**Background**
A truck brake drum foundry has to prove the hardness of every drum before it ships. An integrator will build the equipment into this one site. It needs an automatic Brinell hardness tester for brake drums, with a rail trolley that carries the drum and a grinder that cleans the test spot. About ten such machines a year go to similar sites. The integrator supplies the control cabinet, the program and the fencing.

**Goals**
- Test to ISO 6506 with a 10 mm ball and 3000 kgf (29.42 kN), and read the indent without an operator.
- Grind a flat spot at least 25 mm across on the drum's flange, midway between two stud holes.
- Handle 24 drums an hour, with 40 s per drum for unloading and loading by hoist.
- Carry 800 kg on the trolley, for other work later. The drum fixture must come off without touching the running gear.

**Constraints**
- Drum: 466 mm across, 235 mm tall, flange 14 mm thick, centre hole 281 mm, ten 23 mm holes on a 335 mm circle, bores from 400 to 420 mm.
- At least 2.8 m of free track between grinding and testing, so that the hoist can reach in.
- Space: 7 m long, 2.4 m wide, 3.3 m high, without the cabinet.
- The way in takes pieces up to 3.5 m long, and the crane lifts 1 t.
- Supply: 400 V three-phase, 5 kW, and air at 6 bar. There is no hydraulic supply. All leads to the cabinet start from one place on the machine.
- Indoors, in abrasive grinding dust, two shifts a day.
- A stop button at the trolley, the grinder and both sides of the tester. Raised loads must stay up when power fails.
- The grinding wheel is covered except where it cuts.
- Cost matters moderately: this is a mid-priced machine, and downtime costs the customer more than a better bought part.

# The design

**What the drum and the ball demand**

1. **Load cases.** The test needs 29.42 kN. I limit the ram drive to 45 kN and size the frame for that. The test spot lies 155 mm from the drum's axis and the trolley's wheels stand 350 mm either side of it, so the force cannot tip the trolley. The worst wheel carries 45 × 505/700/2 = 16.2 kN, plus a quarter of 1,250 kg (payload and an estimated 450 kg trolley), 19 kN in all.

2. **Line layout.** Testing and grinding stand 4,245 mm apart on a 6 m bed, with loading between them. A 6 m bed in one piece would weigh about 1.1 t and not pass the door. Two 3 m lengths, the heavier of about 600 kg, are bolted and dowelled together.

**Keeping 29 kN out of the floor**

3. **Portal, not C-frame.** A C-frame reaching over half the 1,040 mm trolley has its post about 750 mm from the ball. At 45 kN that is 34 kN m down the whole post, and the ball tilts as it bends. A portal's beam sees 45 × 1.36/4 = 15.3 kN m at mid-span, less towards the legs, and bends symmetrically. Its legs bolt to the bed's flanks, so the force closes through trolley, rails, bed and legs.

4. **Beam.** It is a welded box, 210 × 235 mm in 12 mm S235. At mid-span the ram's bore leaves little of the top and bottom plates, with I about 29.8 × 10⁶ mm⁴. The stress is 15.3 × 10⁶ × 117.5/(29.8 × 10⁶) = 60 MPa.

5. **Trolley frame.** The tubes are 120 × 120 × 6 mm under a 15 mm table. The cross tube below the spot bears 45 + 3.9 kN. Even without the table's help, 48.9 × 0.916/4 = 11.2 kN m gives about 120 MPa at the tube's vent hole, half of S235's yield. The hole's edge peaks at about three times the mean stress, in some 380 tests a day, so its fatigue has to be worked out before release, or the vent moved to mid-height.

**Pressing without oil**

6. **Ball screw.** An air cylinder at 6 bar would need 29,420/0.6 = 49,000 mm², a 250 mm bore, and air is too springy to hold a test force. A hydraulic cylinder would be small but needs a power pack. I take a 40 × 10 ball screw, a 20:1 planetary gearbox and a 1 kW servo of 3.2 N m. This gives 3.2 × 20 × 2π/0.01 × 0.83 = 33 kN at 25 mm/s. The test asks 29,420 × 0.01/(2π × 0.9) = 52 N m of a gearbox rated at 60. The servo's brake holds the head.

7. **Force path.** Three 60° thrust bearings sit in a cartridge that six 12 mm dowels hold in the housing tube. Each dowel shears at 7,500/(113 − 28) = 88 MPa, where its pull thread hollows it. Eight 10 mm dowels, at 5,625/(78 − 28) = 112 MPa, hold the gland below, whose collar presses up into the flange, and the flange against the beam. No fixing screw in the loading unit carries the test force; the bolts between beam, legs and bed do. The tube isn't welded, so its bore stays round for the piston.

8. **Rotation.** Two 20 mm rods, 138 mm apart, stop the ram turning. At 45 kN the screw's 80 N m puts about 580 N on each.

**Measuring at the drum, not at the frame**

9. **Head.** A 50 kN load cell carries the indenter. A sprung sleeve with a 23 mm face stands on the drum round the ball and passes its travel to a depth gauge, so the portal's bending stays out of the reading. The sleeve leads the ball by 2 mm and can yield 4 mm. The head's shell, lid and nose can together sit 0.53 mm off centre, and the load cell another 0.3 mm in its screw holes. A 33 mm bore in the nose would leave only 0.5 mm round the sleeve for these 0.83 mm, so the bore is 35 mm and leaves 1.5 mm. A camera 160 mm along the track reads the indent after a short trolley move.

**Bringing the same spot to three places**

10. **Running gear.** The 200 mm wheels run on two taper roller bearings each, on 25 mm axles. At 19 kN an axle bends at about 240 N m/1,530 mm³ = 157 MPa. Rails are 50 mm square C45. Four side rollers grip only the rail that carries the rack, so an error in gauge cannot upset the mesh.

11. **Rack, not driven wheels.** An empty trolley puts about 2.2 kN on two driven wheels. On dusty rails, at a friction of 0.1, that pulls 220 N. Starting at 0.3 m/s² takes 450 × 0.3 = 135 N before any drag from bearings, seals and cables. That leaves little reserve, and slip would lose the position. A rack, a 63.7 mm pinion, a 40:1 gearbox and a 2.4 N m servo give 2.4 × 40/0.0318 × 0.9 = 2.7 kN. The loaded trolley needs 1,250 × 0.3 = 375 N to start, and an estimated 200 N for drag.

12. **Drum fixture.** The seat's 280.5 mm pilot centres the drum. Three conical pins lead it on, and a fourth enters a stud hole and sets the test spot 18° from its neighbours. A 40 mm air cylinder presses on the bore with 750 N. The wheel drags with at most 11/0.09 = 122 N, when it is worn. Eight M12 screws and two air hoses release the whole fixture.

**Grinding over the drum's edge**

13. **Belt-driven spindle.** A foot motor on the wheel's axis, on the 25 mm shelf, would reach 115 mm below the axis and leave 10 mm of a 250 mm wheel to wear. A bearing block reaches 90 mm with its screw heads and leaves 35, as the guard does. The motor therefore sits above and drives through a V-belt. 2,860 × 90/100 = 2,574 rpm gives 34 m/s, on a wheel rated for 40. When power fails, the inverter can't stop the wheel, and someone could reach it while it coasts. The motor therefore has a spring-applied brake, set to 4 N m. Wheel, pulleys and rotor come to an estimated 0.029 kg m² at the motor, which it stops in 0.029 × 300/4 = 2.2 s. At the spindle that is 4 × 100/90 = 4.4 N m, too little to loosen a wheel nut tightened at 50 N m.

14. **Feed.** Two size 25 profile rails and a 25 × 5 screw lie under bellows. The slide is estimated at 178 kg, or 1.7 kN. The 2.4 N m servo lifts 2.4 × 2π/0.005 × 0.9 = 2.7 kN, and its 3.2 N m brake holds 4 kN. Both ways and three ties form one ladder, milled in one set-up and shimmed to the column, so the column itself needs no milling.

**Making ten a year**
- Frames: laser-cut S235 plate and sawn box section, welded and painted. Ten a year don't repay casting patterns. On these weldments only the seats of guides, carriages and nut block are milled.
- Round parts: turned from C45 or S235; indenter, ball cap and measuring sleeve from 42CrMo4. Bearing seats are cut or ground in one holding.
- Ram and rods: hard-chromed shaft steel. Piston: bronze. Nose: stainless steel.
- Covers: 2 mm sheet, with the trolley's end skirts folded round its corners. The wheel guard and the belt guard's back are 3 mm.
- Bought: servos, gearboxes, ball screws, rack, bearings, guides, load cell, gauge, camera, sensors, air parts, drag chains, dust collector.

**Leads and hoses**
- One connector box on the bed's far flank takes all leads to the cabinet. Drag chains serve trolley, head and grinder slide. Bed, portal, trolley and column each have their own earth screw.

**Assembly and service**
1. Set the bed on levelling wedges, join it, and fit rails and rack.
2. Lower the finished trolley on the rails, then bolt on the end stops.
3. Bolt on legs and beam. Lift the loading unit into the beam from below, then add gearbox, motor and head.
4. Anchor the column. Fit ways, slide, arm, spindle and guards.
5. Lay leads, prove limits and brakes, and calibrate on reference blocks.

The trolley drive unbolts from above and comes out inward with the trolley on its rails. With the ram at home, a plugged port faces the ball nut's grease nipple. A jack screw tightens the belt.

**Check against the brief**
- ISO 6506 force: met in capacity, 33 kN rated. The accuracy of the force and of the camera's reading is to be tested on reference blocks.
- Spot: met. The wheel is 32 mm wide and passes 16 mm to each side, but the spot ends at the edge of the centre hole, which leaves about 30 mm that way.
- 24 an hour: met on paper. Travel 42 s, ramps and creeping under the head 12 s, feed and ram 18 s, grinding 5 s, hold 15 s, reading 3 s and loading 40 s make 135 s of the 150 allowed.
- 800 kg: met at every piece worked out above, with the load centred. Off centre, one wheel taking it all would bear 7.8 + 1.1 = 8.9 kN, under the 19 above. Fixture exchange: met.
- Bores 400 to 420 mm: met. The pad reaches 429.
- Free track: met, 3.2 m.
- Space: met, about 6.3 × 2.1 × 2.95 m.
- Pieces and lifts: met, 3.1 m and about 600 kg for a bed length.
- Supply: met on ratings. Ram and grinder never work together, and the ratings without the ram's add up to 4 kW, which leaves 1 kW for losses. No oil is needed.
- One place for leads: met.
- Stop buttons: met, four. Raised loads: met, by brakes on both vertical drives: 4 kN against the slide's 1.7, while ram and head, an estimated 70 kg, ask only 687 × 0.01/(2π × 20) = 0.05 N m.
- Wheel cover: met. The guard leaves only the lowest 35 mm of a new wheel bare. Its strength against a burst wheel is to be tested.
- Dust over two shifts: wipers, seals and bellows are fitted; life is to be tested.
- Cost: not costed.

**Trade-offs**
- The wheel hangs 652 mm out from the slide. I estimate 0.1 mm of give per kN, to be tested.
- The rails aren't hardened and will wear first at the screw heads. Rails and rack lie open to the dust; their life has to be worked out before release, and hardened rails or scrapers fitted if it is too short.
- The feed can reach below the drum seat, so the controller must keep the wheel off the pedestal. It must also hold the trolley to creep speed under a lowered head. The integrator has yet to confirm both.
- Even with its brake, the wheel turns for about 2 s after power fails. The integrator must be asked for a fence gate that stays locked that long.
- A new wheel clears the guard's posts by only 3 mm. The tolerance on its diameter must be set against this before release, and the guard widened if too little is left.

design.py (build123d, millimetres) builds the pieces and their assembly, and ends with product, the parts list, where each made piece names the folder of its shop programs. Part 1 of 6:

FILE: design.py
"""Portal Brinell hardness tester with a rail trolley and a spot grinder, for truck brake drums."""
import math
from functools import cache

from build123d import *


# ---- Bed: two welded lengths, bolted end to end. x across, y along it from the near end
BED_W, SECTION_L, BED_Z = 1060, 3000, 99
BED_L = 2 * SECTION_L
SIDE_BEAM, SIDE_WALL, END_T, DECK_T = 140, 6, 12, 6
SIDE_BEAM_L = SECTION_L - 2 * END_T
DECK_Z = BED_Z + SIDE_BEAM + DECK_T
CROSS, CROSS_WALL = 100, 4  # cross members, doubled under the portal
CROSS_YS = (500, 885, 1085, 1750, 2400, 3500, 4000, 4500, 5000, 5500)
GAUGE, RAIL, PAD_W, PAD_T = 900, 50, 120, 15
RAIL_X, PAD_Z = GAUGE / 2, DECK_Z + PAD_T
RAIL_Z = PAD_Z + RAIL
RAIL_HOLES, RAIL_JOINT_HOLE = range(250, SECTION_L, 500), 50  # a last screw holds each rail beside the splice
RACK_L, RACK_W, RACK_H, RACK_Y, RACKS = 1000, 27, 30, 500, 5  # against the right rail's inner flank; the middle one bridges the splice
RACK_HOLE_PITCH, RACK_HOLE_X, RACK_SINK = 250, RAIL_X - RAIL / 2 - 13, 9
FOOT_T, FOOT_X, FOOT_W = 20, 395, 270
SIDE_FOOT_L, SIDE_FOOT_YS, SIDE_ANCHOR = 200, (520, 1420, 2830, 3170, 4580), (235, -45)
CORNER_FOOT_X, CORNER_FOOT_Y, CORNER_ANCHORS = 55, (-100, 145), ((215, -65), (105, -65), (215, 115))
WEDGE_X, WEDGE_OFF, WEDGE_L, WEDGE_W, ANCHOR_L = 470, 35, 180, 80, 140
EYE_Y, EYE_PAD, EYE_PAD_T = 260, (100, 110), 20
EYE_Z = BED_Z + SIDE_BEAM / 2
LUG, LUG_T, LUG_HOLES = (60, 120), 25, ((33, -32), (33, 32))
SPLICE_DOWEL, SPLICE_DOWEL_AT = 16, (LUG_HOLES[0][0], 0)  # reamed through both lugs with the rails in line
STOP_T, STOP_BACK, STOP_FACE_Y, STOP_H, STOP_BOLTS = 12, -20, 80, 192, (18, 56)
STOP_Z, STOP_GAP, STOP_FACE_H = PAD_Z + 3, RAIL + 0.4, 130
BUFFER_D, BUFFER_L = 65, 65
DOG, DOG_L, DOG_X, DOG_Y = (25, 30), 100, 492, 580
BOX, BOX_Y, BOX_HOLES, BOX_PAD = (240, 120, 90), 1750, (-100, 100), (320, 100, 12)  # connector box, on the far flank
DUCT_W, DUCT_H, DUCT_L, DUCT_X, DUCT_Y = 140, 45, 1200, -975, -80
SHEET, BEND_R = 2, 2
BED_EARTH, BEAM_EARTH, TROLLEY_EARTH, COLUMN_EARTH = 140, -75, 110, (70, 260)  # where each frame is earthed

# ---- Portal
PORTAL_Y, LEG_X, LEG_Z = 985, 680, 95
LEG, LEG_WALL = (140, 200), 6
LEG_PAD, LEG_PAD_L = (150, 50), 500
LEG_FOOT, LEG_FOOT_T = (490, 165), 30
LEG_BOLTS = [(u, v) for u in (-200, -135, 135, 200) for v in (25, 125)]
GUSSET_T, FOOT_GUSSET, FOOT_GUSSET_Z, LEG_GUSSET, LEG_GUSSET_X = 12, (128, 140), 164, (70, 165), 52
FLANGE, FLANGE_T, CABLE_WAY = (240, 350), 20, 60
FLANGE_BOLTS = [(u, v) for u in (-98, 0, 98) for v in (-152, 152)] + [(98, 0)]
BEAM_L, BEAM_W, BEAM_H, BEAM_T, BEAM_Z = 1490, 210, 235, 12, 1980
BEAM_TOP, LEG_TOP = BEAM_Z + BEAM_H, BEAM_Z - 2 * FLANGE_T
BEAM_INSIDE = (BEAM_W - 2 * BEAM_T, BEAM_H - 2 * BEAM_T)
DIAPHRAGM_XS = (-560, -180, 180, 560)
HAND_HOLE, HAND_HOLE_XS, HATCH_LAP = (120, 130), (-650, -290), 20  # in the beam's back, over the leg and under the cable way
STATION, STATION_AT, STATION_HOLES = (68, 53), (-20, 1300), ((-20, -27), (20, 27))  # a stop button behind each leg

# ---- Loading unit, on the portal's centre line
RAM_DOWN, RAM_UP = 200, 300
HOUSING_D, HOUSING_WALL, HOUSING_Z, HOUSING_TOP = 170, 5, 1970, 2695
HOUSING_BORE = HOUSING_D - 2 * HOUSING_WALL
HOUSING_FIT, PISTON_D = HOUSING_BORE - 0.04, HOUSING_BORE - 0.08  # in the honed tube, which is pinned and not welded, so that it stays round
HOUSING_FLANGE, HOUSING_FLANGE_T, FLANGE_BORE = (286, BEAM_W), 30, HOUSING_D + 2
GLAND_Z = BEAM_Z - HOUSING_FLANGE_T
HOUSING_BOLTS = [(u, v) for u in (-112, 112) for v in (-72, 72)]
WIPER_PLATE, WIPER_PLATE_T = (260, BEAM_W), 20
WIPER_PLATE_SCREWS = [(u, v) for u in (-62, 62) for v in (-86, 86)]
GLAND_T, GLAND_H, GLAND_COLLAR, GLAND_PCD, GLAND_NOTCH = HOUSING_Z - GLAND_Z, 48, (182, 10), 142, 26
GLAND_PIN, GLAND_PIN_Z, GLAND_PIN_ANGLES = (10, 24), 1986, (30, 60, 120, 150, 210, 240, 300, 330)
RAM_D, RAM_WALL, RAM_L, RAM_Z, RAM_PCD = 100, 18, 614, 1600, 82
RAM_PILOT, RAM_ROOM, LEAD_IN = 4, (64.8, 65), (0.5, 3)  # the ram's length in the piston; its bore round the ball nut; the taper on each shaft's end
ROD_D, ROD_X, ROD_L, ROD_SINK = 20, 69, RAM_L - RAM_PILOT, (15, 9)
RAM_BUSH, ROD_BUSH, WIPER, ROD_WIPER = (105, 40), (23, 15), (108, 7), (26, 4)  # seat and length; the bushes are ISO 3547
PISTON_T, PISTON_GROOVE, PISTON_VENT, PISTON_Z = 23, (1, 10, 13), (48, 48), RAM_Z + ROD_L  # the groove carries grease round: depth, from, to
PAD_BUFFER, PAD_BUFFER_Y = (20, 35), 68
RAM_BUFFER_ZS = (PISTON_Z - RAM_DOWN - PAD_BUFFER[1], PISTON_Z + PISTON_T + RAM_UP + PAD_BUFFER[1])  # each gives 12 or more before metal meets metal
# ball screws: thread, lead, length, journal, its length, drive end, its length; nuts: body, length, flange, its thickness, flats, bolt circle, holes
RAM_SCREW, RAM_NUT, RAM_NUT_ANGLES = (40, 10, 650, 30, 65, 20, 33), (63, 93, 93, 14, 70, 78, 9), (15, 45, 135, 165, 195, 225, 315, 345)
RAM_BEARING, RAM_BEARINGS, RAM_RING, RAM_RING_PCD = (30, 62, 15), 3, (100, 10), 80
CARTRIDGE_Z, CARTRIDGE_TOP, CARTRIDGE_ROOM = 2580, 2700, 90
PIN_D, PIN_L, PIN_Z, PIN_ANGLES, VENT_Z = 12, 30, 2655, range(30, 360, 60), 2000
NIP = 0.2  # by which bearings stand proud of their seat, so that the ring clamps them
# lock nuts: outside, height, circle of the locking screws; couplings: outside, length, clamp screws' distance from the axis
RAM_LOCK_NUT, FEED_LOCK_NUT, RAM_COUPLING, FEED_COUPLING = (45, 18, 38), (38, 16, 29), (55, 64, 19), (40, 50, 14)
RAM_COUPLING_Z, FEED_COUPLING_Z, CLAMP_SCREW_END, KEY_HOLE = 2648, 1846, 6, 8  # a hex key reaches each clamp screw through a hole from behind
CAP_D, CAP_H, CAP_PCD, CAP_WEB, CAP_ROOM = 132, 30, 110, 12, 70
GEAR_Z = CARTRIDGE_TOP + CAP_H
# gearboxes: side, length, pilot, bolt circle, thread, shaft, its length
RAM_GEAR, RAM_RATIO = (62, 92, 40, 52, 5, 16, 45), 20
# servos: side, pilot, bolt circle, screw, shaft, its length
SERVO_80, SERVO_FLANGE, SERVO_L = (80, 70, 90, 6, 19, 35), 10, 141
RAM_SERVO_L, RAM_SERVO_CAP = 35, 90
SERVO_PLUG, CAMERA_PLUG = (26, 20, 45), (20, 12, 35)  # outside, thread, length
RAM_SWITCH_ZS, RAM_SWITCH_ANGLES = (2248, 2521, 2022), (90, 90, 120)  # home, top limit and bottom limit, behind the housing; the last is clear of the camera
RAM_HOME = RAM_SWITCH_ZS[0] - PISTON_Z - PISTON_T
GREASE_PORT, GREASE_PORT_ANGLE, NIPPLE_ANGLE = 20, 135, 112  # with the ram at home, the port faces the ball nut's nipple and the tube's nipple the piston's groove
GREASE_PORT_Z, NIPPLE_Z = RAM_SWITCH_ZS[0] + RAM_NUT[3] / 2, PISTON_Z + RAM_HOME + PISTON_T / 2

# ---- Test head
HEAD_X, HEAD_FRONT, HEAD_BACK, HEAD_T = 100, -90, 130, 25
SENSOR_BACK, SENSOR_T, CAMERA_Y, CAMERA = 195, 12, 160, (44, 200)
SENSOR_Z = RAM_Z - HEAD_T - SENSOR_T
LENS_D, LENS_Z, LENS_DISTANCE, CAMERA_FLANGE, CAMERA_SCREWS = 38, 1560, 340, (72, 5), (-29, 29)  # the lens resolves 8 um over a field of 7 mm
NECK_D, NECK_PCD, NECK_ROOM, BODY_Z, SHELL_TOP = 135, 118, 100, 1400, 1455
BODY_H, BOARD_SEAT, DISC_ROOM, GAUGE_WEB, GAUGE_ROOM, SOCKET_Z = SENSOR_Z - BODY_Z, 88, (64, 12), 28, 50, 1530
CELL_D, CELL_H, CELL_HUB, CELL_PCD = 105, 34, 3, 89
LID_Z, LID_T, SHELL_SPIGOT, SHELL_ANGLES = 1297, 12, 12, (30, 150, 270)
SHELL_Z, SPIGOT_D = LID_Z + LID_T, HOUSING_BORE - 0.5
NOSE_Z, NOSE_D, NOSE_FLANGE, NOSE_PCD = 1262, 60, (95, 10), 78
BALL_D, BALL_Z, INDENTER_Z, STEM_D, COLLAR = 10, 1250, 1253, 20, (30, 10)  # ISO 6506 ball
HUB_Z = BODY_Z - CELL_H - CELL_HUB
BALL_CAP_Z, BALL_CAP_H = BALL_Z - 2.7, 20
SLEEVE_Z, SLEEVE_D, SLEEVE_L, SLEEVE_FLANGE, SLEEVE_TRAVEL = 1243, 32, 63, (54, 6), 4
SLEEVE_FACE = 23  # stands on the floor of the ground spot, which is 31 wide
PUSH_PIN, PUSH_PIN_PCD, DISC_T = (5, 95), 45, 6
DISC_Z = BODY_Z + DISC_ROOM[1] - SLEEVE_TRAVEL - DISC_T
SPRING_Z = SLEEVE_Z + SLEEVE_L + SLEEVE_FLANGE[1]
SPRING_D, SPRING_WIRE, SPRING_L, SPRING_FREE = 26, 1.6, HUB_Z - COLLAR[1] - SPRING_Z, 58
BOARD_D, BOARD_HOLE, BOARD_PCD, BOARD_T, STANDOFF = 92, 20, 80, 1.6, 10
BOARD_Z = BODY_Z + BOARD_SEAT + STANDOFF
LASER, LASER_Z, LASER_HOLES = (30, 50, 190), 1268, (1340, 1420)

# ---- Trolley, about its own centre
TROLLEY_Y, TROLLEY_W, TROLLEY_L, TABLE_Z, TABLE_T = 3330, 1040, 900, 760, 15
TABLE = (TROLLEY_W - 2 * SHEET, TROLLEY_L - 2 * SHEET)
FRAME, FRAME_WALL = 120, 6
FRAME_Z, FRAME_X = TABLE_Z - TABLE_T - FRAME, (TABLE[0] - FRAME) / 2
FRAME_YS = (-(TABLE[1] - FRAME) / 2, -155, 155, (TABLE[1] - FRAME) / 2)
SIDE_TUBE_L, CROSS_TUBE_L = TABLE[1] - 8, TABLE[0] - 2 * FRAME
SKIRT_Z, SKIRT_H, SKIRT_RETURN, SKIRT_SCREW_Z, SKIRT_SCREWS = 520, 238, 50, 700, (-350, -140, 140, 350)
TROLLEY_STOP_AT = (350, 600)  # the loader's stop button, in the rear skirt on the hand valve's side
WHEEL_D, WHEEL_W, WHEEL_Y, WHEEL_TREAD, WHEEL_SEAT = 200, 60, 350, 54, 24.25
WHEEL_BORE = 51.96  # 52 P7, since the bearings' cups turn under the load
AXLE_Z, AXLE_D, AXLE_END = RAIL_Z + WHEEL_D / 2, 25, 30  # the nut, at 150 N m, clamps cheeks, spacers, cones and distance sleeve into one stack
CHEEK_W, CHEEK_T, CHEEK_GAP, CHEEK_BELOW = 180, 12, 66, 40
SEAL, SPACER_L = (35, 52, 7), 11
HANGER, HANGER_Z, UNDER_T = (80, 25), 330, 15
HANGER_FOOT, HANGER_HEEL, HANGER_HOLES = (92, 60, 12), 15, ((-34, 31), (34, 31))  # bolted from above, so that the drive comes out inward with the trolley on its rails
DRIVE_HANGER_X, DRIVE_FOOT_X, DRIVE_HANGER_Y, ROLLER_HANGER_Y = 438, 432, 75, 170
ROLLER_Y, ROLLER_D, ROLLER_PLATE, ROLLER_BRIDGE = 223, 32, (130, 40), (RAIL + 6, 5)  # the rollers run on the rail that carries the rack, just under its top
ROLLER_OFF, ROLLER_W, ROLLER_COLLAR = (RAIL + ROLLER_D) / 2 + 0.1, 14, 15  # the eccentric collars set the play and the mesh by 1 either way
PINION_TRAVEL, PINION_H = 200, 28  # helical module 3, 20 teeth
PINION_D = PINION_TRAVEL / math.pi
PINION_X, PINION_Z = RAIL_X - RAIL / 2 - RACK_W - round(PINION_D / 2, 1), PAD_Z + 3
DRIVE_PLATE_X, DRIVE_PLATE_L = (305, 480), 238
TROLLEY_GEAR, TROLLEY_RATIO, GEAR_SHOULDER = (115, 149, 80, 100, 10, 25, 55), 40, 6
PINION_FLOOR, PINION_WASHER = HANGER_Z - TROLLEY_GEAR[6] - 0.5, (10.5, 30, 2.5)  # the end screw draws the hub against the shaft's shoulder
SWITCH_PLATE_L, SWITCH_PLATE_T, SWITCH_PLATE_X, SWITCH_PLATE_Z = 400, 5, 504, 306
SWITCH, SWITCH_Y, SWITCH_Z, SWITCH_HOLES = (24, 50, 22), 105, PAD_Z + DOG[1] + 4, (28, 42)  # each meets its dog 200 before the buffer
FIXTURE, FIXTURE_T = (580, 560), 20
FIXTURE_BOLTS = [(u, v) for u in (-255, 0, 255) for v in (-245, 0, 245) if u or v]
PEDESTAL_D, PEDESTAL_WALL, PEDESTAL_FLANGE, PEDESTAL_PCD = 320, 8, (390, 12), 360
PEDESTAL_Z = TABLE_Z + FIXTURE_T + PEDESTAL_FLANGE[1]
SEAT_Z, SEAT_D, SEAT_T, SEAT_PILOT, PILOT_H, AIR_WAY = 1120, 348, 26, 280.5, 10, 50  # pilot of a ten-stud truck hub
DRUM_H, DRUM_BORE, DRUM_WEB, DRUM_PCD = 235, 400, 14, 335
DRUM_TOP = SEAT_Z + SEAT_T + DRUM_WEB
PEG, PEG_TIP, PEG_STUD = (20, 30), (3, 23), 14  # locating pins: diameter and height, their cone's tip and length, their M8 stud
PEG_PCD, PEG_ANGLES = SEAT_PILOT - PEG[0] - 0.5, (60, 180, 300)  # three lead the drum onto the pilot from 10 aside, clear of wheel, arm and nose
CLOCK_PCD, CLOCK_ANGLE = DRUM_PCD - 2, 324  # the fourth enters a stud hole, which puts the test spot midway between two others
PEDESTAL_PLUG_AT = (905, 280)  # height and angle
CLAMP_Z, CLAMP_Y, CLAMP_TRAVEL, CLAMP_PAD_D = 1082, -58, 15, 22
CYLINDER, CYLINDER_L, CYLINDER_HOLES, CYLINDER_ROD = 54.5, 75, 38, 82  # ISO 21287, bore 40
CLAMP_PAD_L = DRUM_BORE / 2 - 0.3 + CLAMP_Y - CYLINDER_ROD - CLAMP_TRAVEL
BRACKET, BRACKET_T, BRACKET_SCREWS = (110, 70), 15, (-42, 42)
REGULATOR_Z, REGULATOR_HOLES, AIR_VALVE_X = 650, (-25, 45), -70
AIR_PORT, AIR_PORT_X = 13.16, sum(REGULATOR_HOLES) / 2 - 25  # G1/4
LEVER_VALVE_AT, LEVER_VALVE_HOLES, HOSE_HOLE_AT = (430, -205), (-32, 32), (335, -270)

# ---- Grinder, about the column's centre line
COLUMN_Y, COLUMN_W, COLUMN_BACK, COLUMN_FRONT, COLUMN_H = 5340, 720, -1255, -790, 1800
BASE, BASE_T, BASE_ANCHORS = (600, 860), 20, [(u, v) for u in (-265, 265) for v in (-395, 395)]
FRONT_T, WALL_T, TOP_T, RIB_ZS, RIB_FRONT, COLUMN_WAY_Z = 10, 5, 15, (1010, 1315), 160, 40
CABLE_PIPE, CABLE_PIPE_L = (CABLE_WAY + 10, 5), -BED_W / 2 - COLUMN_FRONT - 10  # takes the leads from under the bed into the column
WALL_H, WALL_W = COLUMN_H - TOP_T - BASE_T, COLUMN_FRONT - FRONT_T - COLUMN_BACK - WALL_T
COLUMN_X = (COLUMN_BACK + COLUMN_FRONT) / 2
WALL_X = COLUMN_BACK + WALL_T + WALL_W / 2
STOP_BUTTON_AT, STOP_BUTTON_HOLE, TOP_CABLE_AT = (-1110, 1380), 22.3, (-870, -200)
HATCH, HATCH_ZS = (400, 350), (325, 1525)  # in the column's back, for wiring
WAY, WAY_WALL, WAY_SKIM, WAY_Y, LEDGE_Z, LEDGE_T = (60, 60), 8, 1, 170, 945, 10
# Both ways and three ties are one ladder, which is milled in one set-up after welding, and bolted to the column on shims
WAY_TIE, WAY_TIE_ZS, WAY_BOLTS = (2 * WAY_Y + WAY[1], 80, 20), (1015, 1320, 1735), [(u, v) for u in (-122, 122) for v in (-20, 20)]
GUIDE_Z, GUIDE_L, GUIDE_H, GUIDE_PITCH, CARRIAGE_ZS, CARRIAGE_HOLES = 975, 780, 40, 60, (1290, 1600), 35  # profile rail 25
WAY_X, WAY_L = COLUMN_FRONT + WAY_TIE[2], WAY_TIE_ZS[-1] + WAY_TIE[1] / 2 - GUIDE_Z
GUIDE_X, GUIDE_HOLES = WAY_X + WAY[0] - WAY_SKIM, range(GUIDE_PITCH // 2, GUIDE_L, GUIDE_PITCH)
SLIDE_W, SLIDE_H, SLIDE_T, SLIDE_Z, SLIDE_CHEEK_T, SLIDE_SINK = 500, 420, 20, 1240, 8, 6.5
SLIDE_SEAT, SLIDE_STRIPS = GUIDE_X + GUIDE_H, ((-WAY_Y, 56), (0, 96), (WAY_Y, 56))  # milled after welding for carriages and nut block: middle and width
SLIDE_CLAMPS, CHEEK_HOLE = [(u, v) for u in (-85, 85) for v in (90, 340)], (-10, 290, 22)
SLIDE_X = SLIDE_SEAT - WAY_SKIM
SLIDE_FACE = SLIDE_X + SLIDE_T
STOP_LUG, FEED_BUFFER, FEED_BUFFER_AT = (70, 40, 25), (40, 35, 8), (-720, 80)  # the buffers (diameter, height, stud) bear the slide and its drive
FEED_DOWN, FEED_UP = SLIDE_Z - LEDGE_Z - FEED_BUFFER[1], COLUMN_H - TOP_T - FEED_BUFFER[1] - SLIDE_Z - SLIDE_H
FEED_SCREW, FEED_NUT, FEED_NUT_ANGLES = (25, 5, 610, 20, 45, 14, 22), (40, 51, 62, 10, 48, 51, 6.6), (45, 90, 135, 225, 270, 315)
FEED_NIPPLE_ANGLE = 292.5  # reached with the upper bellows peeled open
FEED_BEARING, FEED_BEARINGS, FEED_RING, FEED_RING_PCD = (20, 47, 14), 2, (76, 8), 61
NUT_BLOCK, NUT_BLOCK_Z, NUT_BLOCK_SCREWS = (75, 90, 50), 1480, [(u, v) for u in (-34, 34) for v in (11, 39)]
FEED_HOUSING, FEED_FLANGE, FEED_PCD = (104, 108), (140, 12), 122
SHELF_Z, SHELF_T, SHELF_END, WEB_Y, WEB_T, WEB_H = 1310, 25, -50, 68, 12, 315
ARM_TUBE, ARM_TUBE_WALL = (120, 200), 8  # behind the web; it takes the head's twist
ROOT_T, ROOT_ZS = 15, (1265, SLIDE_Z + SLIDE_H - 5)  # the arm is a weldment of its own, bolted on over shims, so that the slide plate stays flat
ROOT_BOLTS = ((-120, 1285), (40, 1285), (120, 1285), (222, 1285), (-120, 1360), (222, 1470), (120, 1540), (42, 1630), (108, 1630))
SHELF_X = SLIDE_FACE + ROOT_T
SHELF_TOP, SHELF_L = SHELF_Z + SHELF_T, SHELF_END - SHELF_X
ARM_TUBE_L = SHELF_L - 20
BLOCK, BLOCK_L, SPINDLE_Y = 110, 215, -110
SPINDLE_Z, BLOCK_X = SHELF_TOP + BLOCK / 2, SHELF_END - BLOCK_L
BLOCK_SCREWS = [(v, u) for v in (45, 170) for u in (-42, 42)]
STAND_SCREWS = [(v, u) for v in (60, 150) for u in (-12, 42)]
SPINDLE_BEARING, SPINDLE_BEARING_XS, SPINDLE_CAP, SPINDLE_CAP_PCD = (25, 52, 15), (-261.5, -68), (100, 10), 80
SPINDLE_ENDS, SPINDLE_SEAT, SPINDLE_NUT_XS, SPINDLE_KEY, SPINDLE_KEY_XS = (-329, 46), 22, (-309, 26), (6, 20), (-288, -20)
SPINDLE_BAR, HUB_D, STONE, STONE_FLANGE, FLANGE_RECESS = 32, 33.5, (250, 32, 32), 90, (60, 1.5)
SPINDLE_JOURNAL = SPINDLE_BEARING[0] + 0.01  # k5
BELT_X, PULLEY_W, MOTOR_PULLEY, SPINDLE_PULLEY, BELT_C, BELT_LEAN = -298, 22, 90, 100, 253.2, 32.5  # V-belt A 775
BELT_W, BELT_H, BELT_ABOVE, BELT_ANGLE, GROOVE_DEPTH = 13, 8, 3.3, 34, 12  # grooves to ISO 4183, section A; the belt is drawn as it lies in them
MOTOR_HUB, SET_SCREW_Z = (46, 36), 28
MOTOR_X, MOTOR_Y = -270, SPINDLE_Y - round(BELT_C * math.sin(math.radians(BELT_LEAN)), 2)
MOTOR_Z = SPINDLE_Z + round(BELT_C * math.cos(math.radians(BELT_LEAN)), 2)
STAND_T, STAND_RIB_XS, MOTOR_PLATE_T, MOTOR_PLATE_YS = 10, (-250, -88), 15, (-96, 125)
STAND_Z, MOTOR_PLATE_L = SHELF_TOP + BLOCK + STAND_T, STAND_RIB_XS[1] - STAND_RIB_XS[0] - STAND_T
MOTOR_SHIFT, TENSION_BOLT_YS, JACK_Y, JACK_L = (-19, 25), (-83, 114), 110, 90  # the motor is jacked along the belt, to fit it and to take it up (RMA IP-20)
GUARD_T, BELT_GUARD_R, BELT_GUARD_H, BELT_GUARD_C, BELT_POSTS, POST_D = 3, 68, 56, 268, (85, 160), 12
WHEEL_GUARD_R, WHEEL_GUARD_H, WHEEL_GUARD_CUT, WHEEL_POST_ANGLES = 143, 86, 90, (-28, 90, 208)
WHEEL_POST_R = WHEEL_GUARD_R - GUARD_T - POST_D / 2  # the posts lie against the band, which places them for welding
SPOUT, SPOUT_AT, HOSE_SLOT = (40, 2, 40), (100, -15), (-190, 120, 54)
ARM, ARM_WALL, ARM_Z, ARM_Y, ARM_X, ARM_END, BRACE, BRACE_SLOPE = 50, 3, 1280, -780, -850, 70, 40, 35
ARM_START, STUB_L = ARM_X - ARM / 2, -COLUMN_W / 2 - ARM_Y - ARM / 2
BRACE_RUN, EYE_SENSOR_XS, EYE_SENSOR_HOLES = 330, (-22, 22), (-12.7, 12.7)
FEED_SWITCH_Y, FEED_SWITCH_ZS, TRUNK, TRUNK_Y, TRUNK_Z = -SLIDE_W / 2 - 4, (1000, 1735), (50, 560, 20), -315, 1080
COLLECTOR, COLLECTOR_AT = (400, 350, 900), (-900, 625)
COLLECTOR_LEAD_Z = 220  # its lead comes out of the column's far wall
PLEATS, FOLD, BELLOWS_T = 10, 24, 1.5  # each bellows runs from 35 to 385 long, and 6 further on a squeezed buffer

# ---- Cable chains: width, height, bend radius, link pitch, fixed run, moving run
CHAIN_TAB, CHAIN_TAB_T, CHAIN_HOLES, CHAIN_LUG = 40, 5, (-15, 15), (60, 50, 10)
TROLLEY_CHAIN, TROLLEY_CHAIN_X, TROLLEY_CHAIN_Y = (70, 35, 75, 45, 1400, 1500), 150, 1400
RAM_CHAIN, RAM_CHAIN_Z = (60, 35, 90, 40, 180, 835), 2450
FEED_CHAIN, FEED_CHAIN_AT = (50, 25, 70, 32, 150, 615), (-630, -215, 2005)
CHAIN_SCREW = 28  # from a chain's last link to the screws in its end tab
CHAIN_END = CHAIN_TAB_T + 0.2  # by which the moving end's bracket stands off the links
RAM_CHAIN_X = -HEAD_X - CHAIN_END - RAM_CHAIN[1] / 2 - RAM_CHAIN[2]
CHAIN_WINDOW = (-HEAD_X - RAM_CHAIN[1] - 10, -HEAD_X + 2, RAM_CHAIN[0] + 12)
CHAIN_HANGER_T, DECK_HOLE_Y = 15, 2920
CHAIN_HANGER_Z = DECK_Z + TROLLEY_CHAIN[1] + 2 * TROLLEY_CHAIN[2] + CHAIN_END
BEAM_WAY_X, BEAM_WAY = RAM_CHAIN_X - RAM_CHAIN[2] + 15, (56, RAM_CHAIN[0], 10)

# ---- Foot motor, IEC 90S
MOTOR_H = 90  # shaft height
MOTOR_A = 140  # foot holes' spacing across the shaft
MOTOR_B = 100  # foot holes' spacing along the shaft
MOTOR_C = 56  # shaft's shoulder to the first foot holes
MOTOR_K = 10  # foot holes
MOTOR_HA = 11  # foot thickness
MOTOR_D = 24  # shaft diameter
MOTOR_E = 50  # shaft length from its shoulder
MOTOR_F = 8  # key width
MOTOR_GA = 27  # shaft's underside to the key's top
MOTOR_KEY = 40  # key length
MOTOR_TAP = 8  # centre thread in the shaft's end
MOTOR_AC = 174  # housing diameter over the fins
MOTOR_LB = 333  # length behind the shaft's shoulder, with the brake
MOTOR_BRAKE = 75  # length of the brake, between the finned part and the fan
MOTOR_AD = 134  # axis to the top of the terminal box
MOTOR_BOX = 98  # terminal box width and length
MOTOR_PLATE_Z = MOTOR_Z - MOTOR_H - MOTOR_PLATE_T

# ---- Taper roller bearing 30205
TAPER_BORE = 25  # bore
TAPER_OD = 52  # outside diameter
TAPER_T = 16.25  # width in all, back to back
TAPER_B = 15  # width of the inner ring
TAPER_CW = 13  # width of the outer ring
TAPER_RI = 1  # inner ring: corner radius at the back, smallest
TAPER_RO = 1.0  # outer ring: corner radius at the back, smallest
TAPER_ROLLER = 6.3  # roller diameter, middle
TAPER_N = 16  # rollers
TAPER_ANGLE = 13.856  # outer raceway from the axis
TAPER_LEAN = 11.921  # roller axis from the shaft's axis
TAPER_APEX = -82.886  # height where the cones meet
TAPER_S = 93.196  # from there to the roller's middle
DISTANCE_L = WHEEL_W - 2 * (WHEEL_SEAT - TAPER_T + TAPER_B)  # between a wheel's two inner rings

# ---- Emergency stop button
ESTOP_D = 22  # threaded body in the hole
ESTOP_COLLAR = 29.5  # collar diameter
ESTOP_COLLAR_H = 11  # collar height
ESTOP_HEAD = 40  # mushroom head diameter
ESTOP_HEAD_H = 19  # head height
ESTOP_RISE = 39  # head's top above the panel, without a key
ESTOP_TRAVEL = 5  # travel to the latch
ESTOP_KEY_D = 0  # lock barrel in the head, 0 for twist release
ESTOP_PANEL = 2  # panel thickness that it is drawn for
ESTOP_MAX_PANEL = 5  # thickest panel
ESTOP_NUT = 29  # fixing ring diameter
ESTOP_NUT_H = 6  # fixing ring height
ESTOP_DEEP = 47  # depth behind the panel's front, without solder tabs
ESTOP_BLOCK_W = 10  # width of one contact block
ESTOP_BLOCK_L = 38  # length of the contact blocks
ESTOP_BLOCKS = 2  # contact blocks side by side
ESTOP_SCREW = 5.5  # head of a terminal screw, turned from behind (0: solder tabs)
ESTOP_TERM_W = 0  # solder tab's width (0: screw terminals)
ESTOP_TERM_T = 0  # solder tab's thickness
ESTOP_TERM_L = 0  # solder tab's length

# ---- Ring terminal of the earth leads, 6 mm2, M6
TERMINAL_HOLE = 6.4  # hole in the palm
TERMINAL_B = 10  # palm width
TERMINAL_T = 1.7  # palm thickness
TERMINAL_L = 23  # length overall
TERMINAL_TUBE = 5.5  # tube diameter
TERMINAL_INNER = 3.8  # tube bore
TERMINAL_BARREL = 8  # tube length for the crimp

# ---- Screws
PITCH = {3: 0.5, 4: 0.7, 5: 0.8, 6: 1, 8: 1.25, 10: 1.5, 12: 1.75, 16: 2, 20: 2.5}
CORE = {3: 2.5, 4: 3.3, 5: 4.2, 6: 5, 8: 6.8, 10: 8.5, 12: 10.2, 16: 14, 20: 17.5}
CLEAR = {3: 3.4, 4: 4.5, 5: 5.5, 6: 6.6, 8: 9, 10: 11, 12: 13.5, 16: 17.5, 20: 22}
CAP_HEAD = {3: (5.5, 2.5), 4: (7, 3), 5: (8.5, 4), 6: (10, 5), 8: (13, 6), 10: (16, 8), 12: (18, 10)}
BUTTON_HEAD = {5: (9.5, 2.75, 3), 6: (10.5, 3.3, 4), 8: (14, 4.4, 5)}
HEXAGON = {8: (13, 5.3, 6.8), 10: (16, 6.4, 8.4), 12: (18, 7.5, 10.8), 16: (24, 10, 14.8), 20: (30, 12.5, 18)}
WASHER = {8: (8.4, 16, 1.6), 16: (17, 30, 3), 20: (21, 37, 3)}
SUNK_HEAD, DRILL_POINT = 2.24, 1 / math.tan(math.radians(59))

LOW, HIGH = (Align.CENTER, Align.CENTER, Align.MIN), (Align.CENTER, Align.CENTER, Align.MAX)
FOOTED = (Align.CENTER, Align.MIN)
UP, DOWN, RIGHT, LEFT, BACK, FRONT = (0, 0, 1), (0, 0, -1), (1, 0, 0), (-1, 0, 0), (0, 1, 0), (0, -1, 0)


# ================================================================ Features
def on(x, y, z, up=UP, right=None):
    """A place whose z points along up; on an upright face its y points to the sky."""
    right = right or (RIGHT if abs(up[2]) > 0.99 else Vector(UP).cross(Vector(up)))
    return Plane((x, y, z), x_dir=right, z_dir=up).location


def circle_of(pcd, angles):
    return [(pcd / 2 * math.cos(math.radians(a)), pcd / 2 * math.sin(math.radians(a))) for a in angles]


def even(count, start=0):
    return [start + 360 * k / count for k in range(count)]


def facing(points, z, up=UP):
    return [on(x, y, z, up) for x, y in points]


def radial(d, z, angles):
    return [on(x, y, z, (2 * x / d, 2 * y / d, 0)) for x, y in circle_of(d, angles)]


def square(side):
    return [(u * side / 2, v * side / 2) for u in (-1, 1) for v in (-1, 1)]


def hatch_screws(size, rows):
    return [(u * (size[0] + HATCH_LAP) / 2, v * (size[1] + HATCH_LAP) / 2) for u in (-1, 1) for v in rows]


def clamp_screws(coupling, z, d):
    """Where the axes of a coupling's two clamp screws leave a diameter, at the back. z is the coupling's lower end."""
    _, length, off = coupling
    return [on(-off, d / 2, z + u, BACK) for u in (CLAMP_SCREW_END, length - CLAMP_SCREW_END)]


def cut_outs(points, d):
    with Locations(*points):
        Circle(d / 2, mode=Mode.SUBTRACT)


def holes(places, d, depth):
    with Locations(*places):
        Cylinder(d / 2, depth, align=HIGH, mode=Mode.SUBTRACT)


def blind_holes(places, d, depth):
    holes(places, d, depth)
    with Locations(*[at * Pos(0, 0, -depth) for at in places]):
        Cone(0, d / 2, d / 2 * DRILL_POINT, align=HIGH, mode=Mode.SUBTRACT)


def tapped_holes(places, m, depth):
    blind_holes(places, CORE[m], depth + 3 * PITCH[m])
    holes(places, m, depth)


def sunk_holes(places, m, depth):
    holes(places, CLEAR[m], depth)
    with Locations(*places):
        Cone(0, SUNK_HEAD * m / 2, SUNK_HEAD * m / 2, align=HIGH, mode=Mode.SUBTRACT)


def half_section(*corners, edge=0.5):
    """The sketch of a turned piece from its (diameter, z) corners, anticlockwise. Square outer edges are chamfered by edge, or by a corner's third number."""
    points = []
    for before, here, after in zip(corners[-1:] + corners[:-1], corners, corners[1:] + corners[:1]):
        a, b, c = (Vector(p[0] / 2, p[1]) for p in (before, here, after))
        into, out, size = (b - a).normalized(), (c - b).normalized(), here[2] if len(here) > 2 else edge
        points += [b - into * size, b + out * size] if size and b.X and into.cross(out).Z > 0.999 else [b]
    with BuildSketch(Plane.XZ) as section:
        Polygon(*[(p.X, p.Y) for p in points], align=None)
    return section.sketch


def box_section(w, h, wall):
    with BuildSketch() as section:
        RectangleRounded(w, h, wall + 2)
        RectangleRounded(w - 2 * wall, h - 2 * wall, 2, mode=Mode.SUBTRACT)
    return section.sketch


def ring(bore, outside, height, edge=0.5):
    with BuildPart() as piece:
        revolve(half_section((bore, 0), (outside, 0), (outside, height), (bore, height), edge=edge), Axis.Z)
    return piece.part


def plate(w, h, t, points=(), d=0, align=Align.CENTER):
    with BuildPart() as piece:
        with BuildSketch():
            Rectangle(w, h, align=align)
            if points:
                cut_outs(points, d)
        extrude(amount=t)
    return piece.part


def gusset(w, h, t, land=10):
    with BuildPart() as piece:
        with BuildSketch():
            Polygon((0, 0), (w, 0), (w, land), (land, h), (0, h), align=None)
        extrude(amount=t)
    return piece.part


def cover_sheet(size, rows):
    with BuildPart() as cover:
        with BuildSketch():
            RectangleRounded(size[0] + 2 * HATCH_LAP, size[1] + 2 * HATCH_LAP, 10)
            cut_outs(hatch_screws(size, rows), CLEAR[5])
        extrude(amount=SHEET)
    return cover.part


def vented_tube(w, h, wall, length):
    with BuildPart() as tube:
        extrude(box_section(w, h, wall), length)
        holes([on(0, -h / 2, length / 2, FRONT)], 8, wall)  # vent
    return tube.part


def channel(w, h, length, points=(), d=0):
    """Sheet with two edges folded up."""
    with BuildPart() as piece:
        with BuildSketch(Plane.XZ):
            RectangleRounded(w, 2 * h, BEND_R + SHEET, align=FOOTED)
            with Locations((0, SHEET)):
                RectangleRounded(w - 2 * SHEET, 2 * h, BEND_R, align=FOOTED, mode=Mode.SUBTRACT)
            Rectangle(w, h, align=FOOTED, mode=Mode.INTERSECT)
        extrude(amount=length / 2, both=True)
        if points:
            holes(facing(points, SHEET), d, SHEET)
    return piece.part


# ================================================================ Bed
def make_side_beam():
    with BuildPart() as beam:
        extrude(box_section(SIDE_BEAM, SIDE_BEAM, SIDE_WALL), SIDE_BEAM_L)
        holes([on(SIDE_BEAM / 2, 0, z, RIGHT) for z in (EYE_Y - END_T, SIDE_BEAM_L + END_T - EYE_Y)], CLEAR[20], SIDE_WALL)  # vents, and room for the eye bolts
    return beam.part


def make_cross_member():
    return vented_tube(CROSS, CROSS, CROSS_WALL, BED_W - 2 * SIDE_BEAM)


def make_end_plate():
    return plate(BED_W, SIDE_BEAM, END_T)


def make_near_deck():
    with BuildPart() as deck:
        with BuildSketch():
            Rectangle(BED_W, SECTION_L, align=FOOTED)
            cut_outs([(TROLLEY_CHAIN_X, DECK_HOLE_Y)], CABLE_WAY)
            cut_outs([(TROLLEY_CHAIN_X + u, TROLLEY_CHAIN_Y + TROLLEY_CHAIN[4] + CHAIN_SCREW) for u in CHAIN_HOLES], 6)
        extrude(amount=DECK_T)
    return deck.part


def make_far_deck():
    return plate(BED_W, SECTION_L, DECK_T, align=FOOTED)


def rail_pad(rack_holes):
    with BuildPart() as pad:
        Box(PAD_W, PAD_T, SECTION_L, align=LOW)
        holes([on(0, PAD_T / 2, z, BACK) for z in (RAIL_JOINT_HOLE, *RAIL_HOLES, SECTION_L - RAIL_JOINT_HOLE)], 10, PAD_T)
        if rack_holes:
            holes([on(RAIL_X - RACK_HOLE_X, PAD_T / 2, z, BACK) for z in rack_holes], 8, PAD_T)
    return pad.part


def make_rail_pad():
    return rail_pad(())


def make_rack_pad():
    return rail_pad(range(RACK_HOLE_PITCH // 2, SECTION_L, RACK_HOLE_PITCH))


def rail_screws():
    return [on(0, RAIL / 2, z, BACK) for z in (*RAIL_HOLES, SECTION_L - RAIL_JOINT_HOLE)]


def make_rail():
    with BuildPart() as rail:
        Box(RAIL, RAIL, SECTION_L, align=LOW)
        sunk_holes(rail_screws(), 10, RAIL)
        holes([on(RAIL / 2, 0, z, RIGHT) for z in STOP_BOLTS], CLEAR[12], RAIL)
    return rail.part


def make_corner_foot():
    with BuildPart() as foot:
        with BuildSketch():
            with Locations(((FOOT_W + CORNER_FOOT_X) / 2, sum(CORNER_FOOT_Y) / 2)):
                RectangleRounded(FOOT_W - CORNER_FOOT_X, CORNER_FOOT_Y[1] - CORNER_FOOT_Y[0], 8)
            cut_outs(CORNER_ANCHORS, CLEAR[16])
        extrude(amount=FOOT_T)
    return foot.part


def make_side_foot():
    with BuildPart() as foot:
        with BuildSketch():
            RectangleRounded(FOOT_W, SIDE_FOOT_L, 8, align=(Align.MIN, Align.CENTER))
            cut_outs([SIDE_ANCHOR], CLEAR[16])
        extrude(amount=FOOT_T)
    return foot.part


def make_eye_pad():
    with BuildPart() as pad:
        with BuildSketch():
            RectangleRounded(*EYE_PAD, 10)
            Circle(20 / 2, mode=Mode.SUBTRACT)
        extrude(amount=EYE_PAD_T)
    return pad.part


def make_splice_lug():
    with BuildPart() as lug:
        with BuildSketch():
            Rectangle(*LUG, align=(Align.MIN, Align.CENTER))
            cut_outs(LUG_HOLES, CLEAR[16])
            cut_outs([SPLICE_DOWEL_AT], SPLICE_DOWEL)
        extrude(amount=LUG_T)
    return lug.part


def make_box_pad():
    with BuildPart() as pad:
        with BuildSketch():
            Rectangle(*BOX_PAD[:2])
            cut_outs([(u, 0) for u in BOX_HOLES], 8)
            cut_outs([(BED_EARTH, 0)], 6)
        extrude(amount=BOX_PAD[2])
    return pad.part


def make_leg_pad():
    with BuildPart() as pad:
        Box(*LEG_PAD, LEG_PAD_L, align=LOW)
        tapped_holes([on(v - LEG_PAD[0] / 2, LEG_PAD[1] / 2, LEG_PAD_L / 2 + u, BACK) for u, v in LEG_BOLTS], 20, 32)
    return pad.part


def make_stop_cheek():
    with BuildPart() as cheek:
        with BuildSketch():
            Polygon((STOP_BACK + 12, 0), (STOP_FACE_Y - 12, 0), (STOP_FACE_Y, 12), (STOP_FACE_Y, STOP_H - 14), (STOP_FACE_Y - 14, STOP_H),
                    (STOP_BACK + 40, STOP_H), (STOP_BACK, STOP_H - 42), (STOP_BACK, 12), align=None)
            cut_outs([(u, PAD_Z + RAIL / 2 - STOP_Z) for u in STOP_BOLTS], CLEAR[12])
        extrude(amount=STOP_T)
    return cheek.part


def make_stop_face():
    return plate(STOP_GAP, STOP_FACE_H, 15, [(0, AXLE_Z - RAIL_Z)], 12, FOOTED)


def make_switch_dog():
    with BuildPart() as dog:
        Box(*DOG, DOG_L, align=LOW)
    return dog.part


def make_floor_duct():
    return channel(DUCT_W, DUCT_H, DUCT_L)


# ================================================================ Portal
def make_leg():
    station = on(STATION_AT[0], LEG[1] / 2, STATION_AT[1] - LEG_Z, BACK)
    with BuildPart() as leg:
        extrude(box_section(*LEG, LEG_WALL), LEG_TOP - LEG_Z)
        holes([station * Pos(*spot) for spot in STATION_HOLES], 4, LEG_WALL)
        holes([station], 16, LEG_WALL)  # the stop button's lead
    return leg.part


def make_leg_foot():
    with BuildPart() as foot:
        with BuildSketch():
            RectangleRounded(*LEG_FOOT, 12, align=FOOTED)
            cut_outs(LEG_BOLTS, CLEAR[20])
        extrude(amount=LEG_FOOT_T)
    return foot.part


def make_foot_gusset():
    return gusset(*FOOT_GUSSET, GUSSET_T, 16)


def make_leg_gusset():
    return gusset(*LEG_GUSSET, GUSSET_T)


def make_portal_flange():
    with BuildPart() as flange:
        with BuildSketch():
            RectangleRounded(*FLANGE, 8)
            cut_outs(FLANGE_BOLTS, CLEAR[16])
            Circle(CABLE_WAY / 2, mode=Mode.SUBTRACT)
        extrude(amount=FLANGE_T)
    return flange.part


def chain_window(left=CHAIN_WINDOW[0], right=CHAIN_WINDOW[1]):
    with Locations(((left + right) / 2, 0)):
        RectangleRounded(right - left, CHAIN_WINDOW[2], 3, mode=Mode.SUBTRACT)


def make_beam_bottom():
    with BuildPart() as bottom:
        with BuildSketch():
            Rectangle(BEAM_L, BEAM_W)
            Circle(FLANGE_BORE / 2 + 1, mode=Mode.SUBTRACT)
            chain_window(right=0)
            cut_outs([(-LEG_X, 0), (LEG_X, 0)], CABLE_WAY)
            cut_outs(HOUSING_BOLTS, 12)
        extrude(amount=BEAM_T)
    return bottom.part


def make_beam_top():
    with BuildPart() as top:
        with BuildSketch():
            Rectangle(BEAM_L, BEAM_W)
            Circle(HOUSING_D / 2 + 1, mode=Mode.SUBTRACT)
            chain_window()
            with Locations((BEAM_WAY_X, 0)):
                RectangleRounded(*BEAM_WAY, mode=Mode.SUBTRACT)  # cable way
            cut_outs([(BEAM_WAY_X, BEAM_EARTH)], 6)
        extrude(amount=BEAM_T)
    return top.part


def make_beam_side():
    return plate(BEAM_L, BEAM_INSIDE[1], BEAM_T)


def make_beam_back():
    with BuildPart() as back:
        with BuildSketch():
            Rectangle(BEAM_L, BEAM_INSIDE[1])
            with Locations(*[(-x, 0) for x in HAND_HOLE_XS]):
                RectangleRounded(*HAND_HOLE, 25, mode=Mode.SUBTRACT)
                cut_outs(hatch_screws(HAND_HOLE, (-1, 1)), 5)
            cut_outs([(round((BEAM_T - BEAM_W) / 2 / math.tan(math.radians(RAM_SWITCH_ANGLES[2]))), RAM_SWITCH_ZS[2] - BEAM_Z - BEAM_H / 2)], 32)  # the bottom limit switch and a socket for its nut
        extrude(amount=BEAM_T)
    return back.part


def make_hand_hole_cover():
    return cover_sheet(HAND_HOLE, (-1, 1))


def make_beam_end():
    return plate(*BEAM_INSIDE, BEAM_T)


def make_diaphragm():
    return plate(*BEAM_INSIDE, BEAM_T, [(0, 0)], 100)


def make_chain_lug():
    return plate(*CHAIN_LUG, [(u, CHAIN_LUG[1] + 5 - CHAIN_SCREW) for u in CHAIN_HOLES], 6, FOOTED)


# ================================================================ Loading unit
def make_housing_tube():
    through = 2 * HOUSING_WALL
    with BuildPart() as tube:
        Cylinder(HOUSING_D / 2, HOUSING_TOP - HOUSING_Z, align=LOW)
        Hole(HOUSING_BORE / 2)
        holes(radial(HOUSING_D, PIN_Z - HOUSING_Z, PIN_ANGLES), PIN_D, through)
        holes(radial(HOUSING_D, GLAND_PIN_Z - HOUSING_Z, GLAND_PIN_ANGLES), GLAND_PIN[0], through)
        holes(radial(HOUSING_D, VENT_Z - HOUSING_Z, [270]), 5, through)  # breathes into the beam
        holes(radial(HOUSING_D, GREASE_PORT_Z - HOUSING_Z, [GREASE_PORT_ANGLE]), GREASE_PORT, through)
        holes(radial(HOUSING_D, NIPPLE_Z - HOUSING_Z, [NIPPLE_ANGLE]), 6, through)
        holes(clamp_screws(RAM_COUPLING, RAM_COUPLING_Z - HOUSING_Z, HOUSING_D)[:1], KEY_HOLE + 1, through)
        for z, angle in zip(RAM_SWITCH_ZS, RAM_SWITCH_ANGLES):
            holes(radial(HOUSING_D, z - HOUSING_Z, [angle]), 8, through)
    return tube.part


def make_housing_flange():
    with BuildPart() as flange:
        with BuildSketch():
            Rectangle(*HOUSING_FLANGE)
            Circle(FLANGE_BORE / 2, mode=Mode.SUBTRACT)
            chain_window(left=-HOUSING_FLANGE[0])
            cut_outs(HOUSING_BOLTS, CLEAR[12])
        extrude(amount=HOUSING_FLANGE_T)
        holes([on(0, 0, 0, DOWN)], GLAND_COLLAR[0], GLAND_COLLAR[1])  # the test force presses the gland's collar in here
        tapped_holes(facing(WIPER_PLATE_SCREWS, 0, DOWN), 10, 18)
    return flange.part


def make_wiper_plate():
    with BuildPart() as cover:
        with BuildSketch():
            Rectangle(*WIPER_PLATE)
            Circle(RAM_D / 2 + 1.5, mode=Mode.SUBTRACT)
            SlotCenterToCenter(2 * ROD_X, ROD_D + 2, mode=Mode.SUBTRACT)
            chain_window(left=-WIPER_PLATE[0])
            cut_outs(HOUSING_BOLTS, 22)  # the housing's screw heads lie in these
        extrude(amount=WIPER_PLATE_T)
        sunk_holes(facing(WIPER_PLATE_SCREWS, 0, DOWN), 10, WIPER_PLATE_T)
        sunk_holes(facing(circle_of(GLAND_PCD, even(4, 35)), 0, DOWN), 8, WIPER_PLATE_T)
    return cover.part


def gland_notches():
    """Angle, distance from the axis and floor of the notches for rods and buffers."""
    return [(a, ROD_X, GLAND_T) for a in (0, 180)] + [(a, PAD_BUFFER_Y, RAM_BUFFER_ZS[0] - GLAND_Z) for a in (90, 270)]


def make_gland():
    collar, rim, rods = GLAND_COLLAR[0] - 0.1, GLAND_COLLAR[1], facing([(-ROD_X, 0), (ROD_X, 0)], 0, DOWN)
    with BuildPart() as gland:
        revolve(half_section((WIPER[0], 0), (collar, 0), (collar, rim), (HOUSING_D, rim), (HOUSING_D, GLAND_T), (HOUSING_FIT, GLAND_T), (HOUSING_FIT, GLAND_H, 1),
                             (RAM_BUSH[0], GLAND_H, 1), (RAM_BUSH[0], WIPER[1], 0.3), WIPER), Axis.Z)
        for angle, r, floor in gland_notches():
            with BuildSketch(Plane.XY.offset(floor).rotated((0, 0, angle))):
                with Locations((r + GLAND_NOTCH / 2, 0)):
                    SlotCenterToCenter(GLAND_NOTCH, GLAND_NOTCH)
            extrude(amount=GLAND_H, mode=Mode.SUBTRACT)
        holes(rods, ROD_BUSH[0], GLAND_T)
        holes(rods, *ROD_WIPER)
        blind_holes(radial(HOUSING_FIT, GLAND_PIN_Z - GLAND_Z, GLAND_PIN_ANGLES), GLAND_PIN[0], GLAND_PIN[1] - 3)
        tapped_holes(facing(circle_of(GLAND_PCD, even(4, 35)), 0, DOWN), 8, 17)
        tapped_holes(facing([(0, -PAD_BUFFER_Y), (0, PAD_BUFFER_Y)], RAM_BUFFER_ZS[0] - GLAND_Z), 6, 12)
    return gland.part


def shaft_outline(d, length):
    ease, run = LEAD_IN
    return [(d - 2 * ease, 0), (d, run), (d, length - ease), (d - 2 * ease, length)]


def ram_nut_screws():
    return circle_of(RAM_NUT[5], [a + GREASE_PORT_ANGLE for a in RAM_NUT_ANGLES])


def make_ram():
    bore, (room, deep) = RAM_D - 2 * RAM_WALL, RAM_ROOM
    with BuildPart() as ram:
        revolve(half_section((bore, 0), *shaft_outline(RAM_D, RAM_L), (room, RAM_L), (room, RAM_L - deep), (bore, RAM_L - deep), edge=0), Axis.Z)
        tapped_holes(facing(ram_nut_screws(), RAM_L), 8, 19)
        tapped_holes(facing(circle_of(RAM_PCD, even(6, 30)), 0, DOWN), 8, 19)
    return ram.part


def make_guide_rod():
    with BuildPart() as rod:
        revolve(half_section((0, 0), *shaft_outline(ROD_D, ROD_L), (0, ROD_L), edge=0), Axis.Z)
        tapped_holes([on(0, 0, ROD_L), on(0, 0, 0, DOWN)], 8, 19)
    return rod.part


def make_piston():
    d, pilot, (deep, low, high) = PISTON_D, RAM_D + 0.04, PISTON_GROOVE
    with BuildPart() as piston:
        revolve(half_section((pilot, 0), (d, 0, 1), (d, low, 0), (d - 2 * deep, low), (d - 2 * deep, high), (d, high, 0), (d, PISTON_T, 1), (RAM_NUT[0], PISTON_T),
                             (RAM_NUT[0], RAM_PILOT), (pilot, RAM_PILOT)), Axis.Z)
        holes(facing(ram_nut_screws() + [(-ROD_X, 0), (ROD_X, 0)], PISTON_T), CLEAR[8], PISTON_T)
        holes(facing([PISTON_VENT, (-PISTON_VENT[0], -PISTON_VENT[1])], PISTON_T), 11, PISTON_T)  # air passes
    return piston.part

def make_bearing_cartridge():
    h, lip, seat, skirt = CARTRIDGE_TOP - CARTRIDGE_Z, HOUSING_TOP - CARTRIDGE_Z, RAM_BEARINGS * RAM_BEARING[2] - NIP, RAM_BUFFER_ZS[1] - CARTRIDGE_Z
    ring_room, socket_room = RAM_RING[0] + 12, RAM_LOCK_NUT[0] + 19
    with BuildPart() as cartridge:
        revolve(half_section((RAM_BEARING[1], 0), (ring_room, 0), (ring_room, skirt), (HOUSING_FIT, skirt, 1.5), (HOUSING_FIT, lip), (HOUSING_D, lip), (HOUSING_D, h, 3), (CARTRIDGE_ROOM, h),
                             (CARTRIDGE_ROOM, seat + 18), (socket_room, seat + 18), (socket_room, seat + 8), (54, seat + 8), (54, seat), (RAM_BEARING[1], seat)), Axis.Z)
        blind_holes(radial(HOUSING_FIT, PIN_Z - CARTRIDGE_Z, PIN_ANGLES), PIN_D, PIN_L - 2)
        holes(clamp_screws(RAM_COUPLING, RAM_COUPLING_Z - CARTRIDGE_Z, HOUSING_D)[:1], KEY_HOLE, HOUSING_D / 2)
        tapped_holes(facing(circle_of(RAM_RING_PCD, even(6)), 0, DOWN), 6, 13)
        tapped_holes(facing([(0, -PAD_BUFFER_Y), (0, PAD_BUFFER_Y)], skirt, DOWN), 6, 12)
        tapped_holes(facing(circle_of(CAP_PCD, even(4)), h), 8, 16)
    return cartridge.part


def bearing_ring(size, bore, pcd, count, m):
    with BuildPart() as clamp:
        revolve(half_section((bore, 0), (size[0], 0), size, (bore, size[1])), Axis.Z)
        sunk_holes(facing(circle_of(pcd, even(count)), 0, DOWN), m, size[1])
    return clamp.part


def make_ram_bearing_ring():
    return bearing_ring(RAM_RING, 54, RAM_RING_PCD, 6, 6)


def make_motor_cap():
    pilot, web = CARTRIDGE_ROOM - 0.06, CAP_H - CAP_WEB
    with BuildPart() as cap:
        revolve(half_section((CAP_ROOM, -4), (pilot, -4), (pilot, 0), (CAP_D, 0), (CAP_D, CAP_H, 2), (RAM_GEAR[2], CAP_H), (RAM_GEAR[2], web), (CAP_ROOM, web)), Axis.Z)
        holes(facing(circle_of(CAP_PCD, even(4)), CAP_H), CLEAR[8], CAP_H)
        holes(facing(circle_of(CAP_PCD, even(4)), CAP_H), 15, 9)
        holes(facing(circle_of(RAM_GEAR[3], even(4, 45)), CAP_H), CLEAR[RAM_GEAR[4]], CAP_WEB)
        holes(clamp_screws(RAM_COUPLING, RAM_COUPLING_Z - CARTRIDGE_TOP, CAP_D)[1:], KEY_HOLE, CAP_D / 2)
    return cap.part


# ================================================================ Test head
def make_head_plate():
    rods = facing([(-ROD_X, 0), (ROD_X, 0)], 0, DOWN)
    with BuildPart() as head:
        with BuildSketch():
            with Locations((0, HEAD_FRONT)):
                RectangleRounded(2 * HEAD_X, HEAD_BACK - HEAD_FRONT, 5, align=FOOTED)
            cut_outs(circle_of(NECK_PCD, even(4, 45)), CLEAR[8])
        extrude(amount=HEAD_T)
        sunk_holes(facing(circle_of(RAM_PCD, even(6, 30)), 0, DOWN), 8, HEAD_T)
        holes(rods, CLEAR[8], HEAD_T)  # the rods find their place in the bushes before their screws are tightened
        holes(rods, *ROD_SINK)
        tapped_holes([on(-HEAD_X, u, RAM_CHAIN_Z - RAM_CHAIN[5] - CHAIN_SCREW - RAM_Z + HEAD_T, LEFT) for u in CHAIN_HOLES], 6, 14)
    return head.part


def make_sensor_plate():
    with BuildPart() as sensor:
        with BuildSketch():
            Polygon((-HEAD_X, HEAD_FRONT), (HEAD_X, HEAD_FRONT), (HEAD_X, HEAD_BACK), (40, SENSOR_BACK), (-40, SENSOR_BACK), (-HEAD_X, HEAD_BACK), align=None)
            cut_outs(circle_of(NECK_PCD, even(4, 45)), CLEAR[8])
            cut_outs([(0, CAMERA_Y)], CAMERA[0] + 0.5)
            cut_outs([(u, CAMERA_Y) for u in CAMERA_SCREWS], 5)
        extrude(amount=SENSOR_T)
    return sensor.part


def make_head_body():
    rim = SHELL_TOP - BODY_Z
    with BuildPart() as body:
        revolve(half_section((DISC_ROOM[0], 0), (CELL_D, 0), (CELL_D, rim - SHELL_SPIGOT), (SPIGOT_D, rim - SHELL_SPIGOT, 1), (SPIGOT_D, rim), (HOUSING_D, rim),
                             (HOUSING_D, rim + 19, 8), (NECK_D, rim + 19), (NECK_D, BODY_H), (NECK_ROOM, BODY_H), (NECK_ROOM, BOARD_SEAT), (GAUGE_ROOM, BOARD_SEAT),
                             (GAUGE_ROOM, GAUGE_WEB), (12, GAUGE_WEB, 0), (12, DISC_ROOM[1], 0), DISC_ROOM), Axis.Z)
        tapped_holes(facing(circle_of(CELL_PCD, even(8, 22.5)), 0, DOWN), 6, 14)
        tapped_holes(facing(circle_of(NECK_PCD, even(4, 45)), BODY_H), 8, 21)
        tapped_holes(facing(circle_of(BOARD_PCD, even(4, 45)), BOARD_SEAT), 3, 8)
        tapped_holes(radial(SPIGOT_D, rim - SHELL_SPIGOT / 2, SHELL_ANGLES), 5, 10)
        holes(radial(CELL_D, GAUGE_WEB + 7.5, [0]), 14, 34)  # passes the load cell's lead with its plug on
        holes(radial(NECK_D, SOCKET_Z - BODY_Z, [90]), 16, 25)  # M16 x 1.5 for the M12 socket
    return body.part


def make_head_shell():
    h = SHELL_TOP - SHELL_Z
    with BuildPart() as shell:
        Cylinder(HOUSING_D / 2, h, align=LOW)
        Hole(HOUSING_BORE / 2)
        for z in (SHELL_SPIGOT / 2, h - SHELL_SPIGOT / 2):
            holes(radial(HOUSING_D, z, SHELL_ANGLES), CLEAR[5], 2 * HOUSING_WALL)
        for z in LASER_HOLES:
            holes(radial(HOUSING_D, z - SHELL_Z, [90]), 5, 2 * HOUSING_WALL)
    return shell.part


def make_head_lid():
    h = LID_T + SHELL_SPIGOT
    with BuildPart() as lid:
        revolve(half_section((NOSE_D, 0), (HOUSING_D, 0, 4), (HOUSING_D, LID_T), (SPIGOT_D, LID_T), (SPIGOT_D, h, 1), (124, h), (124, LID_T), (NOSE_D, LID_T)), Axis.Z)
        holes(facing(circle_of(NOSE_PCD, even(4, 45)), 0, DOWN), 5, LID_T)
        tapped_holes(radial(SPIGOT_D, h - SHELL_SPIGOT / 2, SHELL_ANGLES), 5, 10)
    return lid.part
